**Hand-over after the visit to the foot-care chain**

They want a plier-type toenail nipper for their shops, for older customers with thick or ingrown nails. The ones they sell now are too weak at the nail or spring open in the drawer. Expect 200,000 a year.

What they need:

- Shut, it goes into a pouch they already buy, 160 x 70 x 15 mm inside. Mass under 60 g.
- At least 15 mm of sharp edge, with points that get under the corner of an ingrown nail.
- A hard squeeze is 150 N, about 80 mm behind the joint. That must give at least 500 N at the middle of the edge.
- At 150 N nothing may stay bent, wherever along the edge the nail sits. Life: 10,000 such squeezes.
- It reopens by itself between bites. Closing it on nothing may take at most 3 N at the hand.
- If whatever reopens it wears out, the customer must be able to carry on without sending the tool back.
- In the pouch it lies shut, points together.
- At least 8 mm between the handles where the hand holds them, jaws shut, so that no skin is pinched.
- A handle must not come off under a 150 N pull.
- It lives in a damp bathroom, meets wet nails and is wiped with alcohol. Customers will have it resharpened.

Cost ex works: 3 euros at most, packing excluded.

The maker is a hand-tool and cutlery works. It has no money for separate left- and right-hand forming tools, and its few skilled grinders can give each finished tool only one short touch-up.

## Design

**Force at the nail**

The brief asks for 500 N from 150 N, a ratio of 3.3. With the hand 80 mm behind the pivot, the middle of the edge may lie at most 24 mm in front of it. I put the heel at 12 mm and the points at 30 mm. The middle is then at 21 mm, the ratio is 80/21 = 3.8, and the squeeze gives 570 N there. At the points it gives 400 N, at the heel 1,000 N. A second pair of pivots would multiply the force further, but one pair already does enough.

The pivot carries hand and bite together, at worst 1,000 + 150 = 1,150 N at the heel.

**Two levers from one blank**

In a box joint one lever passes through the other. That splits a 6.5 mm joint into three layers of about 2.2 mm and needs two different blanks, which the tooling budget rules out. I choose a lap joint with two plates of 3.25 mm. A blank symmetrical about its mid-plane then serves for both levers, one of them turned over.

The levers are stainless 420 at 50 HRC: the edge must hold, and a plated carbon steel would rust wherever it is ground. At 400,000 levers a year I drop forge them. Blanks cut from plate would need the rounded shank and tapered tang milled on every one. Forging asks for 5 degrees of draft and leaves 0.3 mm to skim from each face of the head. The jaws become handed only in milling.

The shank is 4.7 mm wide, rounded outside and flat inside. Just behind the joint its section modulus is about 16 mm³, so it bears 150 x 67.5 / 16 = 630 MPa, against a yield stress of about 1,400 MPa. The stress peaks in the crotch, where the shank's inside meets the plate. With a 1.3 mm radius a shallow spot there would bed in from about 135 N, so I make the radius 2.5 mm. The peak falls roughly as the radius to the power 0.3, here by a factor of 1.2, and the crotch then bears about 135 x 1.2 = 160 N. The two crotches still clear each other when shut, with room for honing.

**Edges and jaw roots**

Both edges lie in the front face, so that they reach the nail flat, and are bevelled from behind. A 25 degree arc hollows them by 1 mm, so the points stand forward of the middle and find the nail's corner first. The bevel is 45 degrees at the heel and grows to 65 at the narrow point, where there is least steel. The edges meet without passing. The points touch first, with 0.02 mm left at the heel, which a little more squeeze closes. Nothing but the edges stops the stroke, so they can be honed again.

A relief notch behind the heel clears the edge from the joint. In the front lever the bite lies at most 1.6 mm from the middle of its plate, and the notch may go right through. The rear lever's plate is at the back while its edge is at the front, up to 4.9 mm from the plate's middle: at the heel 1,000 N x 4.9 mm twists its root by 4.9 N m. In this lever I stop the notch at the lap, in a rounded floor, so that 3.25 mm of steel stays behind it. Both bevels run out in a 1.5 mm radius, which avoids a sharp corner at the root and costs 1.2 mm of sharp edge.

**A joint that drags on purpose**

A screw could be adjusted, but it has only 3.25 mm of plate to hold in and can work loose as the front lever turns under its head. I use a stepped rivet of soft stainless 304, flush on both faces. Its 4.97 mm journal turns in the front lever's 5 mm bore, and its 4.5 mm tail is spread into the rear lever. The shear section is 15.9 mm², so 1,150 N gives 72 MPa. The journal ends 0.1 mm short of the rear lever, so setting the tail draws the laps together. The oiled joint is then worked in to a drag of 12 to 20 N mm. A lever's own weight turns it with about 9 N mm, so the jaws stay shut in the pouch without a latch.

**Reopening it, and leaving it shut**

A leaf spring fixed between the shanks would hold the points apart in the pouch, or need a latch. A coil round the rivet giving 1.5 N at the hand must supply 120 N mm. At 1,000 MPa that takes 1.1 mm wire, and three turns would use half the joint's thickness.

So each handle carries a fold-away wire spring on a pin 56 mm behind the pivot. One works and the other is the spare. To raise one, the user opens the levers beyond 35 degrees, so that it can pass the other handle; they open to 87. It swings 168 degrees until its strands meet a cradle in the grip. Its roller then lands on the other shank's flat inside, 16 to 20 mm behind the pivot, and closing the jaws bends the wire.

The wire is 1.0 mm spring-temper 301, doubled like a hairpin. I estimate 7.5 N at the roller and 1,020 MPa in the wire, both to be tested. At the hand that is 7.5 x 16/80 = 1.5 N, plus up to 0.25 N of drag. Wire of 1.2 mm, bent as far, would push 1.2⁴ = 2.1 times as hard and break the 3 N limit.

**Handles under 60 g**

Solid steel handles 83 mm long and 10 x 6.5 mm in section would weigh 84 g a pair. I mould the grips in ABS instead and push them on tapered steel tangs, about 42 mm deep. The hand's force lies just beyond the tang's end. It loads the socket most at that end, with about 19 N per mm of length, or some 4 MPa over the tang's 5.3 mm thickness there.

Each grip is 13 mm thick. A channel in its inner side takes the two ends of the folded spring, whose bow stands out for a finger to catch. It also cores out the thick body, which would otherwise sink as it cools. The shape is the same front and back, so one mould serves both sides. It has two halves, with slides for socket and channel. The grips are sprayed satin red.

Four ribs in the socket are crushed by 0.04 mm and centre the tang while epoxy cures in the 0.4 mm around it; notches in the tang lock the epoxy. The spring's pin is bought: a grooved pin, ISO 8740, 1.5 x 8 mm, pressed into 1.45 mm holes.

**Putting it together**

Oil the laps, lay the front lever on the rear one, insert the rivet from the front and spread its tail. Buff it flush, work the joint in and touch up the edges as a pair, which is the grinders' one visit. Curl a roller on each spring, squeeze the spring's eyes into a grip's channel and press the pin through. Last, push the grips on with epoxy.

**Check against the brief**

- Pouch: met, 139.6 x 62.6 x 13 mm.
- Mass: met, 52 g.
- Sharp edge: met, 16.8 mm of the 18. Whether the points, 0.5 mm wide each, get under an ingrown corner is to be tested.
- 500 N at mid-edge: met, 570 N.
- Nothing stays bent at 150 N: missed. A bite 1 mm from the tip yields the points from about 125 N, and 0.5 mm from it from about 85 N. That is the price of points slim enough for an ingrown corner. Before release the points must become wider or thicker, until 150 N leaves them straight with the nail at the very tip. Their width, thickness and bevel have to be worked out together, since a bite on the edge twists the point as well as bending it. The model still has the slim points. Stouter points may not reach as far under an ingrown corner, so that test has to be made with them. The crotches hold to about 160 N by estimate. The rear jaw's root reaches an estimated 1,300 MPa, which leaves little margin. Both are within a tenth of their limits, too close for estimates: the peak stresses have to be worked out on the drawn shape before release, and the radius or section enlarged if they come out too high.
- 10,000 squeezes: to be tested. I estimate over 20,000 for the jaw roots.
- Reopens by itself: met, but modestly. The levers open 13 degrees, which is 2 x 30 x sin 6.5° = 6.8 mm at the points and 2.7 mm at the heel. With the roller 0.5 mm out of place the points may open only 6 mm. For a thicker nail the hand opens them further.
- Closing force: about 1.7 N by estimate, to be tested.
- Carrying on after wear: met by the second spring. Raised together the two would cross, and nothing in the tool prevents it. This stays open: the grip needs a catch that keeps the spare folded, or the chain must be asked whether a warning in a leaflet is enough.
- Lies shut: to be tested; it depends on the drag set at assembly.
- Gap between handles: met, 10 mm at the grips' bosses.
- 150 N pull: to be tested. Over some 600 mm² of epoxy it is 0.25 MPa.
- Damp and alcohol: the metal is all stainless; the lacquer is to be tested with alcohol, and so is the ABS, which it can crack where the pressed pins stretch it.
- Resharpening: met, since only the edges stop the stroke.
- Left and right tooling: met, one forging and one grip.
- 3 euros: not costed, so not shown; parts, finishing and assembly have to be priced at 200,000 a year before release. The shared forging dies, the single grip mould and the bought pins serve it.

design.py (build123d, millimetres) builds the pieces and their assembly, and ends with product, the parts list, where each made piece names the folder of its shop programs. Its other words: bodies: what moves as one, the first standing still; joins: how the copies of a body hold; joints: a tree, each at 0 in the pose drawn; after: joints that move first; holds_by: the pair that keeps a setting, or hand, or load; flexible: thin and springy; stops: copies that meet at the end of a range; followers: pushed along until they touch; order: each copy with the way it comes from, and how far; show: about six seconds of the product at work; stands: false if it is held, hung or bolted down; set: formed after fitting; limbs: a latch, tab or flap that bends as part of its piece; yearly: how many are made in a year; spec: the ratings, loads, sizes and flows of such a product.

FILE: design.py
"""Toenail nipper: two forged levers on a flush rivet, moulded grips, fold-away wire springs."""
from functools import cache
from math import cos, degrees, radians, sin, tan

from build123d import *


# Levers and grips are built about the pivot: y toward the tip, z through the joint, the handle on the right.
# Head
THICK = 6.5
TIP, HEEL = 30, 12  # ends of the cutting edge
TIP_WIDTH = 0.5  # slim, to get under an ingrown corner, but still too slim to stand a full squeeze at the very tip
CHEEK, HIP = (6.1, 10), -12.5  # the joint's straight side runs from this point to this y
PLATE_R, PLATE_CORNER = 8.8, 1.2
LAP_R = 9.3
LAP_FILLET = 0.4  # at the foot of the lap's shoulders
INSIDE_R = 1.3  # relief notch
CROTCH_R = 2.5  # between the plate and the shank's inside
NOTCH_FLOOR_R = 1.25  # the rear lever's notch ends at its lap, in a round floor
WEB_DIP = 0.3  # the corner of the web behind that notch dips into the plate, clear of the front lap's fillet
BLADE_ARC = 25  # the edge is hollow by this angle
BACK_ANGLE = 14  # slope of the jaw's back
BEVEL, POINT_BEVEL = 45, 65  # wedge of the edge at its heel; it grows stouter toward the narrow point
BEVEL_START = -0.01  # as a share of the edge: the bevel runs out in the relief notch
RUN_OUT = 1.5  # radius between the bevel and the wall where it starts
LAND = 0.02  # width of the honed edge
HEEL_GAP = 0.02  # the points meet first, and a little more squeeze shuts the heels; only the edges stop the stroke
LEAD = degrees(HEEL_GAP / 2 / (TIP - HEEL))
OPENING = 87  # until the feet of the lap's shoulders meet the other lever

# Shank and tang; a section is width, thickness, inner and outer corner radius
SHANK_ANGLE = 16
SHANK_X, SHANK_W = 1.35, 4.7  # where its axis passes the pivot; width
SHANK_START = -15
SHANK_END, TANG_START, TANG_END = -33, -37, -72
TANG = [(SHANK_W, 6, 1.5, 2.4), (4, 5.3, 1.5, 1.8)]  # at its start and end
KEYS, KEY_R, KEY_DEPTH = (-46, -60), 3, 0.5  # notches that lock the epoxy

# Forging, as coined: the head carries 0.3 mm on its faces, and its draft on its sides
FORGE_DRAFT, FORGE_THICK, FORGE_R = 5, 7.1, 1
FORGE_HEAD = [(32, -1.8, 0.7), (28.5, -1.9, 0.7), (23, -4.2, 0.7), (17, -5.9, 0.7), (11, -6.7, 0.7), (9, -6.8, 3), (6, -7, 7), (-5.5, -7.6, 7.6),
              (-8.5, -4.3, 7.7), (-10.5, 0.8, 7.8), (-12, 1.6, 8)]  # y, left, right
FORGE_SHANK, SHANK_STOCK = (SHANK_W, FORGE_THICK, FORGE_R, 3.2), 0.6

# Rivet
HEAD_D, HEAD_RIM = 6.5, 0.1
BORE_D, TAIL_D, PIVOT_PLAY = 5, 4.5, 0.03
NIP = 0.02
DRAW = 0.1  # the journal ends this far short of the rear lever, so that setting draws the laps together

# Grip
GRIP = [(-25, 3, 7.5, 15.8, 5.4), (-30, 4.1, 9, 16.1, 5.3), (-34.5, 5.3, 10.1, 16.5, 5.2), (-39, 6.8, 11.3, 17.5, 5.2),  # flared mouth
        (-44.5, 7.6, 12.8, 19.6, 5.4), (-50, 6.2, 14.2, 22.3, 6), (-55, 5.1, 15.6, 24.7, 6.4),  # neck and boss
        (-59, 6.5, 16.9, 26.4, 6.5), (-64, 10.8, 18.5, 27.3, 6.5), (-70, 14, 20.4, 29.8, 6.5), (-75.5, 15.8, 22, 30, 6.5),
        (-82, 17.1, 23.3, 31.3, 6.5), (-88, 17.7, 23.7, 30.5, 6.2), (-93.5, 17.8, 23.4, 30, 5.6),  # three finger scallops
        (-99.5, 17.8, 22.3, 27.8, 4.6), (-104, 17.7, 21, 24.8, 3.4), (-107, 17.5, 20, 22.2, 2.4), (-109, 17.8, 19.2, 20.3, 1.3)]  # tail
TAIL = (18.9, -109.6)
INNER_FLANK = [(0, 1), (0.9, 0.74), (1.15, 0.6)]  # poles of half a flank, from the ridge, as shares of width and thickness
OUTER_FLANK = [(0, 1), (0.7, 0.7), (1.25, 0.45)]
MOUTH = [(3, -33.8), (9.6, -31.7), (17, -25.4)]
MOUTH_CROWN, MOUTH_R = 0.5, 0.6
GRIP_DRAFT = 0.6
SOCKET_FIT, GLUE = 0.15, 0.4  # epoxy gap to the shank's milled side, and to the forged faces
SOCKET_R = 0.3  # inner corners
BEAD_R, BEAD_LEAD, BEAD_CRUSH = 0.8, 3, 0.04  # four crush ribs centre the tang and hold it while the epoxy cures
VENT_D = 1.5  # lets the air out of the socket's end into the channel
CHANNEL, CHANNEL_END, CHANNEL_R = 5.2, 2, 0.6  # width at the pin and at the tail, corners of the floor
CHANNEL_REACH = 20  # how far its core runs on either side of the pin
CRADLE = [(2.6, 14), (1.9, 9.5), (0.9, 5.5)]  # stop of the raised spring, from the pin, across and along the tang
FLOOR_FRONT = [*CRADLE, (4, 3), (4, -20.5), (11.5, -22.5), (11, -30), (7, -40.5)]
FLOOR_REAR = [(5, -43.5), (-2.5, -50)]
FLOOR_R = 0.4  # between floor and cheeks
RIB = 1.8  # seat of the folded spring

# Pin: ISO 8740 grooved pin, 1.5 x 8; the crests of its three grooves are 1.6 across, and bite into both cheeks
PIN_AT = (9, -56)
PIN_D, PIN_LENGTH, PIN_CROWN = 1.5, 8, 0.2
PIN_HOLE, PIN_RECESS = 1.45, 1.8

# Spring; each strand runs from its eye through root, bow, kink and toe to the bar that carries the roller
WIRE = 1
STRANDS, CORNER_R = 4.3, 1.3
EYE_R, EYE_WRAP = 1.4, 270
SPLAY = 8  # the free legs stand apart by this angle, so that the eyes press on the cheeks
ROOT, ROOT_HEADING = 2.5, -106
BOW_R, BOW = 30, 58
KINK_R, KINK = 6, 36
TOE = 4.7
ROLLER_D, ROLLER_LENGTH = 2, 1.4
ROLLER_BORE, ROLLER_SEAM = 1.2, 0.1
SWING = 168  # from folded to raised
FLEX_AT, FLEX = (-0.3, -7.5), 11.5  # where the raised spring bends over its cradle, and how far
WORKING = 13  # the opening that one spring gives


def shank_x(y):
    return SHANK_X - y * tan(radians(SHANK_ANGLE))


def shank_row(y, section, stock=0):
    """y, left, right, thickness and corner radii of a section on the shank's axis, with stock on its inner side."""
    return y, shank_x(y) - section[0] / 2 - stock, shank_x(y) + section[0] / 2, *section[1:]


def tang_row(y):
    share = (y - TANG_START) / (TANG_END - TANG_START)
    return shank_row(y, [start + (end - start) * share for start, end in zip(*TANG)], SOCKET_FIT - GLUE)


@cache
def forging():
    """The blank of both levers, parted at z = 0."""
    rows = [(*row, FORGE_THICK, FORGE_R, FORGE_R) for row in FORGE_HEAD]
    rows += [shank_row(y, FORGE_SHANK, SHANK_STOCK) for y in (SHANK_START, SHANK_END)]
    rows += [tang_row(TANG_START), tang_row(TANG_END)]
    nose = rows[0][0]
    with BuildPart() as blank:
        for y, left, right, thick, r_left, r_right in rows:
            z = thick / 2
            lean = z * tan(radians(FORGE_DRAFT))
            with BuildSketch(Plane.XZ.offset(-y)) as section:
                Polygon((left, 0), (left + lean, -z), (right - lean, -z), (right, 0), (right - lean, z), (left + lean, z), align=None)
                fillet(section.vertices().group_by(Axis.X)[1], r_left)
                fillet(section.vertices().group_by(Axis.X)[-2], r_right)
        loft(ruled=True)
        with BuildSketch(Plane.YZ):  # round ends
            with Locations(((nose + TANG_END) / 2, 0)):
                SlotOverall(nose - TANG_END - 0.2, FORGE_THICK + 1)
        extrude(amount=TIP, both=True, mode=Mode.INTERSECT)
        with BuildSketch(Plane.YZ):
            for y in KEYS:
                with Locations(*[(y, side * (tang_row(y)[3] / 2 + KEY_R - KEY_DEPTH)) for side in (1, -1)]):
                    Circle(KEY_R)
        extrude(amount=TIP, mode=Mode.SUBTRACT)
    return blank.part


def notch():
    """The relief behind the heel of the edges."""
    with BuildSketch() as relief:
        with Locations((0, (PLATE_R + HEEL) / 2)):
            SlotOverall(HEEL - PLATE_R, 2 * INSIDE_R, rotation=90)
    return relief.sketch


@cache
def lever_outline(edge_side):
    """The lever as milled all round; the cut passes clear of the shank's round side and of the tang."""
    inner = lambda y: (shank_x(y) - SHANK_W / 2, y)
    outer = lambda y: (shank_x(y) + SHANK_W / 2 + 0.05, y)
    with BuildSketch() as head:
        with BuildLine():
            side = Line(outer(HIP), CHEEK)
            TangentArc(CHEEK, (TIP_WIDTH, TIP), tangent=side % 1)
            Polyline((TIP_WIDTH, TIP), (0, TIP), (0, HIP), outer(HIP))
        make_face()
        mirror(about=Plane.YZ)
    with BuildSketch() as outline:
        Circle(PLATE_R)
        Rectangle(TIP, TIP, align=(Align.MAX, Align.MIN))  # jaw
        Polygon(inner(0), inner(HIP), (TIP, HIP), (TIP, 0), align=None)  # root of the shank
        add(head.sketch, mode=Mode.INTERSECT)
        Polygon(inner(HIP), inner(TANG_END), outer(TANG_END), outer(HIP), align=None)
        corner = lambda x, y: outline.vertices().sort_by_distance((x, y, 0))[0]
        if edge_side > 0:
            add(notch(), mode=Mode.SUBTRACT)
        else:  # this jaw bites across the lap from its plate, so a web stays behind its notch
            fillet(corner(0, PLATE_R), INSIDE_R)
            with Locations((INSIDE_R, -WEB_DIP)):
                add(notch(), mode=Mode.SUBTRACT)
        fillet(corner(INSIDE_R, -PLATE_R), CROTCH_R)
        fillet([corner(CHEEK[0], CHEEK[0]), corner(-CHEEK[0], -CHEEK[0])], PLATE_CORNER)
    return outline.sketch


@cache
def hollow():
    """The cutting edge from heel to tip, as (y, z)."""
    return SagittaArc((HEEL, THICK / 2), (TIP, THICK / 2), -(TIP - HEEL) / 2 * tan(radians(BLADE_ARC / 4))).edge()


def wedge(share):
    """The bevel's angle to the face, at that share of the edge from its heel."""
    return BEVEL + (POINT_BEVEL - BEVEL) * share**2


def across(share):
    """The plane square to the edge there: its origin is on the hollow's axis, and its y runs from there to the edge."""
    centre = Vector(0, hollow().arc_center.X, hollow().arc_center.Y)
    return Plane(centre, x_dir=(1, 0, 0), z_dir=Vector(0, 1, 0).rotate(Axis.X, BLADE_ARC * (share - 0.5)))


def bevel_at(share, depth):
    """A point of the bevel in that plane, so far behind the land."""
    return -depth / tan(radians(wedge(share))), hollow().radius + LAND + depth


@cache
def jaw_waste():
    """What is cut from a jaw whose edge lies toward +z."""
    edge = hollow()
    with BuildPart() as waste:
        for share in [BEVEL_START + n / 8 for n in range(10)]:  # bevel
            with BuildSketch(across(share)):
                over, foot = bevel_at(share, -0.5), bevel_at(share, THICK + 1)
                Polygon(over, (over[0], foot[1]), foot, align=None)
        loft()
        fillet(waste.faces().sort_by(Axis.Y)[0].edges().sort_by(SortBy.LENGTH)[-1], RUN_OUT)
        with BuildSketch(Plane.YZ.rotated((0, 0, -10))):  # hollow face, swept about the pivot
            with BuildLine():
                face = JernArc(edge @ 0, edge % 0, edge.radius, BLADE_ARC + 2)
                Polyline(face @ 1, ((face @ 1).X, THICK), (HEEL, THICK), face @ 0)
            make_face()
        revolve(axis=Axis.Z, revolution_arc=60)
        with BuildSketch(Plane.YZ):  # sloping back
            with Locations((HEEL, -THICK / 2)):
                Polygon((0, 0), (TIP, 0), (TIP, TIP * tan(radians(BACK_ANGLE))), align=None)
        extrude(amount=PLATE_R, both=True)
        with BuildSketch():  # land, set back toward the heel
            with Locations(Pos(0, TIP) * Rot(0, 0, -LEAD)):
                Rectangle(1, 2 * (TIP - HEEL + 1), align=(Align.MIN, Align.CENTER))
        extrude(amount=THICK, both=True)
    return waste.part


def lever(edge_side, bore):
    """A lever with its lap plate toward +z and its edge toward edge_side."""
    waste = jaw_waste() if edge_side > 0 else jaw_waste().mirror(Plane.XY)
    with BuildPart() as part:
        extrude(lever_outline(edge_side), amount=THICK / 2, both=True)
        add(forging(), mode=Mode.INTERSECT)
        with BuildSketch(Plane.XZ) as lap:
            Rectangle(LAP_R, THICK, align=(Align.MIN, Align.MAX))
            fillet(lap.vertices().sort_by_distance((LAP_R, 0, 0))[0], LAP_FILLET)
        revolve(axis=Axis.Z, mode=Mode.SUBTRACT)
        add(waste, mode=Mode.SUBTRACT)
        if edge_side < 0:
            with BuildPart(mode=Mode.SUBTRACT) as relief:
                extrude(notch(), amount=-THICK)
                fillet(relief.edges().group_by(Axis.Z)[-1], NOTCH_FLOOR_R)
        with Locations((0, 0, THICK / 2)):
            CounterSinkHole(bore / 2, HEAD_D / 2, counter_sink_angle=90)
    return part.part


def make_front_lever():
    return lever(1, BORE_D)


def make_rear_lever():
    return lever(-1, TAIL_D)


def rivet_head():
    """(radius, z) from the journal's end to the middle of the head; the cone lies in the front lever's countersink."""
    top, journal, rim = THICK / 2, (BORE_D - PIVOT_PLAY) / 2, HEAD_D / 2 - HEAD_RIM
    return [(journal, DRAW), (journal, top - HEAD_D / 2 + journal - NIP), (rim, top - HEAD_RIM - NIP), (rim, top), (0, top)]


def make_rivet():
    """As set: its cones hold the oiled laps together with no end play, and the joint is worked in until it drags with 12 to 20 N mm."""
    top, tail = THICK / 2, TAIL_D / 2
    with BuildPart() as rivet:
        with BuildSketch(Plane.XZ):
            Polygon((0, -top), (HEAD_D / 2, -top), (tail, HEAD_D / 2 - tail - top), (tail, DRAW), *rivet_head(), align=None)
        revolve(axis=Axis.Z)
    return rivet.part


@cache
def strand():
    """Centre line of one strand about its pin, from the eye's end to the toe's."""
    heading = ROOT_HEADING + EYE_WRAP
    with BuildLine() as line:
        eye = JernArc(Vector(0, EYE_R).rotate(Axis.Z, heading), Vector(1, 0).rotate(Axis.Z, heading), EYE_R, -EYE_WRAP)
        root = PolarLine(eye @ 1, ROOT, direction=eye % 1)
        bow = JernArc(root @ 1, root % 1, BOW_R, BOW)
        kink = JernArc(bow @ 1, bow % 1, KINK_R, -KINK)
        PolarLine(kink @ 1, TOE, direction=kink % 1)
    return Wire(line.edges())


def roller_at():
    return strand() @ 1 + (strand() % 1) * CORNER_R


def make_spring():
    """One wire, doubled like a square hairpin."""
    up = Vector(0, 0, STRANDS / 2)
    bar = Vector(0, 0, STRANDS / 2 - CORNER_R)
    with BuildPart() as spring:
        with BuildLine() as path:
            for side in (1, -1):
                add(strand().translate(up * side))
                TangentArc(strand() @ 1 + up * side, roller_at() + bar * side, tangent=strand() % 1)
            Line(roller_at() - bar, roller_at() + bar)
        with BuildSketch(Plane(strand() @ 0 - up, z_dir=strand() % 0)):
            Circle(WIRE / 2)
        sweep(path=path.wire())
    return spring.part


def make_roller():
    """A strip, closed round the spring's bar; it runs on the other lever's shank."""
    with BuildPart() as roller:
        Cylinder(ROLLER_D / 2, ROLLER_LENGTH)
        Hole(ROLLER_BORE / 2)
        Box(ROLLER_SEAM, ROLLER_D, ROLLER_LENGTH, align=(Align.CENTER, Align.MIN, Align.CENTER), mode=Mode.SUBTRACT)
    return roller.part


def grip_section(y, inner, ridge, outer, z):
    """A blunt inner flank and a rounder outer one, which meet in the ridge."""
    flanks = []
    for side, form in ((inner, INNER_FLANK), (outer, OUTER_FLANK)):
        poles = form + [(u, -v) for u, v in reversed(form)]
        flanks.append(Edge.make_bezier(*[(ridge + (side - ridge) * u, y, z * v) for u, v in poles]))
    return Wire(flanks)


@cache
def socket():
    """Room for the tang and its epoxy"""
    flare = 2 * (HIP - TANG_START) * tan(radians(GRIP_DRAFT))
    width, thick, *corners = TANG[0]
    rows = [shank_row(HIP, (width + flare, thick + flare, *corners), SOCKET_FIT - GLUE), tang_row(TANG_START), tang_row(TANG_END)]
    with BuildPart() as room:
        for y, left, right, thick, _, r_outer in rows:
            with BuildSketch(Plane.XZ.offset(-y)) as section:
                with Locations(((left + right) / 2, 0)):
                    Rectangle(right - left + 2 * GLUE, thick + 2 * GLUE)
                fillet(section.vertices().group_by(Axis.X)[-1], r_outer)
                fillet(section.vertices().group_by(Axis.X)[0], SOCKET_R)
        loft(ruled=True)
        for x, z in ((1, 0), (-1, 0), (0, 1), (0, -1)):  # crush ribs, which rise from the wall
            for y, gap in ((TANG_START, 1.5 * GLUE), (TANG_START - BEAD_LEAD, -BEAD_CRUSH), (TANG_END, -BEAD_CRUSH)):
                (_, left, right, thick, *_), off = tang_row(y), BEAD_R + gap
                with BuildSketch(Plane.XZ.offset(-y)):
                    with Locations(((left + right) / 2 + x * ((right - left) / 2 + off), z * (thick / 2 + off))):
                        Circle(BEAD_R)
            loft(ruled=True, mode=Mode.SUBTRACT)
        with Locations(Pos(shank_x(TANG_END), TANG_END) * Rot(0, 0, SHANK_ANGLE) * Rot(90, 0, 0)):  # vent
            Cone(VENT_D / 2 + 0.1, VENT_D / 2 - 0.1, 8)
    return room.part


@cache
def channel():
    """The groove in the inner side: it cores the grip out, and the cradle at its front end stops the raised spring."""
    seat = roller_at().rotate(Axis.Z, -SHANK_ANGLE) + Vector(ROLLER_D / 2, 0)
    floor = [*FLOOR_FRONT, (seat.X, seat.Y + RIB / 2), (seat.X, seat.Y - RIB / 2), *FLOOR_REAR]
    front, rear = floor[0][1], floor[-1][1]
    with BuildPart() as room:
        for x in (-CHANNEL_REACH, CHANNEL_REACH):
            wide, narrow = [width / 2 - x * tan(radians(GRIP_DRAFT)) for width in (CHANNEL, CHANNEL_END)]
            with BuildSketch(Plane.YZ.offset(x)) as plan:
                with BuildLine():
                    side = Line((front + 1, wide), (seat.Y, wide))
                    taper = TangentArc(side @ 1, (rear + 1.5, narrow), tangent=side % 1)
                    mirror(about=Plane.XZ)
                    Line(side @ 0, (front + 1, -wide))
                    TangentArc(taper @ 1, ((taper @ 1).X, -narrow), tangent=taper % 1)
                make_face()
        loft(ruled=True)
        with BuildSketch() as profile:
            Polygon((-CHANNEL_REACH, front + 1), (-CHANNEL_REACH, rear), *reversed(floor), align=None)
            fillet(profile.vertices().filter_by_position(Axis.Y, rear + 1, front - 1), CHANNEL_R)
        extrude(amount=CHANNEL, both=True, mode=Mode.INTERSECT)
        fillet([e for e in room.edges() if e.center().X > CRADLE[-1][0] and abs(e.center().Z) > CHANNEL_END / 2], FLOOR_R)
    return Pos(PIN_AT) * Rot(0, 0, SHANK_ANGLE) * room.part


@cache
def grip_body():
    """The grip's outside, with its pin hole."""
    mouth = ThreePointArc(*MOUTH)
    rim = mouth.radius + MOUTH_CROWN
    with BuildPart() as grip:
        add(Solid.make_loft([*(grip_section(*row) for row in GRIP), Vertex(*TAIL, 0)]))
        with BuildSketch(Plane(mouth.arc_center, x_dir=(1, 0, 0), z_dir=(0, -1, 0))):  # hollow, slanting mouth
            with BuildLine():
                ThreePointArc((rim, -THICK), (mouth.radius, 0), (rim, THICK))
                Polyline((rim, THICK), (0, THICK), (0, -THICK), (rim, -THICK))
            make_face()
        revolve(axis=Axis(mouth.arc_center, (0, 0, 1)), mode=Mode.SUBTRACT)
        fillet(grip.faces().sort_by(Axis.Y)[-1].edges(), MOUTH_R)
        with Locations(PIN_AT):
            Hole(PIN_HOLE / 2)
        for side in (Plane.XY, Plane.XY.reverse()):
            with BuildSketch(side.offset(PIN_LENGTH / 2)):
                with Locations(side.to_local_coords(Vector(PIN_AT))):
                    Circle(PIN_RECESS / 2)
            extrude(amount=PIN_D, mode=Mode.SUBTRACT)
    return grip.part


def make_grip():
    with BuildPart() as grip:
        add(grip_body())
        add([socket(), channel()], mode=Mode.SUBTRACT)
    return grip.part


def make_pin():
    with BuildPart() as pin:
        Cylinder(PIN_D / 2, PIN_LENGTH)
        fillet(pin.edges().filter_by(GeomType.CIRCLE), PIN_CROWN)
    return pin.part


PIVOT_Z = -TAIL[1]
RIGHT = Pos(0, 0, PIVOT_Z) * Rot(90, 0, 0)
LEFT = RIGHT * Rot(0, 180, 0)

if __name__ == "__main__":
    grip, spring, roller, pin = make_grip(), make_spring(), make_roller(), make_pin()
    assembly = Compound(children=[
        RIGHT * make_front_lever(),  # Front lever-1
        LEFT * make_rear_lever(),  # Rear lever-1
        RIGHT * make_rivet(),  # Rivet-1
        *[side * grip for side in (LEFT, RIGHT)],  # Grip
        *[side * Pos(PIN_AT) * spring for side in (LEFT, RIGHT)],  # Spring
        *[side * Pos(PIN_AT) * Pos(roller_at()) * roller for side in (LEFT, RIGHT)],  # Roller
        *[side * Pos(PIN_AT) * pin for side in (LEFT, RIGHT)],  # Pin
    ])

SIDES = [(1, "left", -1, "rear lever", "Front lever-1"), (2, "right", 1, "front lever", "Rear lever-1")]  # copy, name, sign of x, own body, other lever
product = {
    "name": "Toenail nipper",
    "yearly": 200000,
    "pieces": {
        # The jaws' hollow faces are brushed, and the rivet is buffed flush with the joint once it is set; one finish each
        "Front lever": {"folder": "front_lever", "material": "stainless steel 420", "finish": "polished stainless steel"},
        "Rear lever": {"folder": "rear_lever", "material": "stainless steel 420", "finish": "polished stainless steel"},
        "Rivet": {"folder": "rivet", "material": "stainless steel 304", "finish": "polished stainless steel", "set": True},
        "Grip": {"folder": "grip", "material": "ABS", "finish": "#b0121a paint"},  # a satin metallic lacquer
        "Spring": {"folder": "spring", "material": "stainless spring steel 301", "finish": "stainless steel", "flexible": True},
        "Roller": {"folder": "roller", "material": "stainless steel 304", "finish": "stainless steel", "set": True},
        "Pin": {"bought": "grooved pin ISO 8740 1.5x8 A1", "material": "stainless steel 303", "finish": "stainless steel"},
    },
    "bodies": {
        "rear lever": ["Rear lever-1", "Rivet-1", "Grip-1", "Pin-1"],
        "front lever": ["Front lever-1", "Grip-2", "Pin-2"],
        "left spring": ["Spring-1", "Roller-1"],
        "right spring": ["Spring-2", "Roller-2"],
    },
    "joins": [
        ["Rivet-1", "Rear lever-1", "stake"],
        ["Grip-1", "Rear lever-1", "glue"], ["Grip-2", "Front lever-1", "glue"],
        ["Pin-1", "Grip-1", "press"], ["Pin-2", "Grip-2", "press"],
    ],

    "joints": [
        {"name": "open", "type": "hinge", "on": "rear lever", "moves": "front lever", "at": [0, 0, PIVOT_Z], "axis": [0, -1, 0],
         "range": [0, OPENING], "holds_by": ["Rivet-1", "Front lever-1"]},
        *[{"name": f"raise {side}", "type": "hinge", "on": body, "moves": f"{side} spring", "at": [x * PIN_AT[0], 0, PIVOT_Z + PIN_AT[1]],
           "axis": [0, x, 0], "range": [0, SWING], "after": {"open": 40}, "holds_by": [f"Spring-{n}", f"Grip-{n}"]}
          for n, side, x, body, _ in SIDES],
    ],
    # The raised wire bends along its whole length, with about 7.5 N at its roller
    "limbs": [{"name": f"flex {side}", "of": f"Spring-{n}", "box": [[-STRANDS, TAIL[1], -STRANDS], [BOW_R, FLEX_AT[1], STRANDS]],
               "at": [x * (PIN_AT[0] + FLEX_AT[0]), 0, PIVOT_Z + PIN_AT[1] + FLEX_AT[1]], "axis": [0, x, 0], "range": [0, FLEX],
               "with": [f"Roller-{n}"]}
              for n, side, x, *_ in SIDES],

    "followers": [{"joint": f"flex {side}", "between": [f"Roller-{n}", other], "toward": -1} for n, side, *_, other in SIDES],
    "stops": [
        *[{"joint": "open", "at": at, "between": ["Front lever-1", "Rear lever-1"]} for at in (0, OPENING)],
        *[{"joint": f"raise {side}", "at": 0, "between": [f"Roller-{n}", f"Grip-{n}"]} for n, side, *_ in SIDES],
        *[{"joint": f"raise {side}", "at": SWING, "between": [f"Spring-{n}", f"Grip-{n}"]} for n, side, *_ in SIDES],
    ],
    "order": [
        {"put": ["Rear lever-1"]},
        {"put": ["Front lever-1"], "from": [0, -1, 0], "travel": 10},
        {"put": ["Rivet-1"], "from": [0, -1, 0], "travel": 12},
        *[step for n, side, x, *_ in SIDES for step in (
            {"group": f"{side} spring", "steps": [{"put": [f"Spring-{n}"]}, {"put": [f"Roller-{n}"], "from": [0, 0, -1], "travel": 5}]},
            {"group": f"{side} grip", "steps": [
                {"put": [f"Grip-{n}"]},
                {"put": [f"@{side} spring"], "from": [-x, 0, 0], "travel": 15},
                {"put": [f"Pin-{n}"], "from": [0, -1, 0], "travel": 12}]},
            {"put": [f"@{side} grip"], "from": [x * sin(radians(SHANK_ANGLE)), 0, -cos(radians(SHANK_ANGLE))], "travel": 50})],
    ],
    "show": [
        {"move": {"open": 40}, "seconds": 1},
        {"move": {"raise right": SWING}, "seconds": 1.3},
        {"move": {"open": WORKING}, "seconds": 0.8},
        *[{"move": {"open": angle}, "seconds": 0.6} for angle in (0, WORKING, 0, WORKING, 0)],
    ],
    "stands": False,
    "spec": {"size": [62, None, 140], "grams": 56.5, "loads": [
        {"joint": "open", "newtons": 150},  # a full squeeze
        {"on": "Grip-2", "newtons": 150, "at": [shank_x(TANG_END), 0, PIVOT_Z + TANG_END],  # a pull along the tang
         "way": [sin(radians(SHANK_ANGLE)), 0, -cos(radians(SHANK_ANGLE))]}]},
}
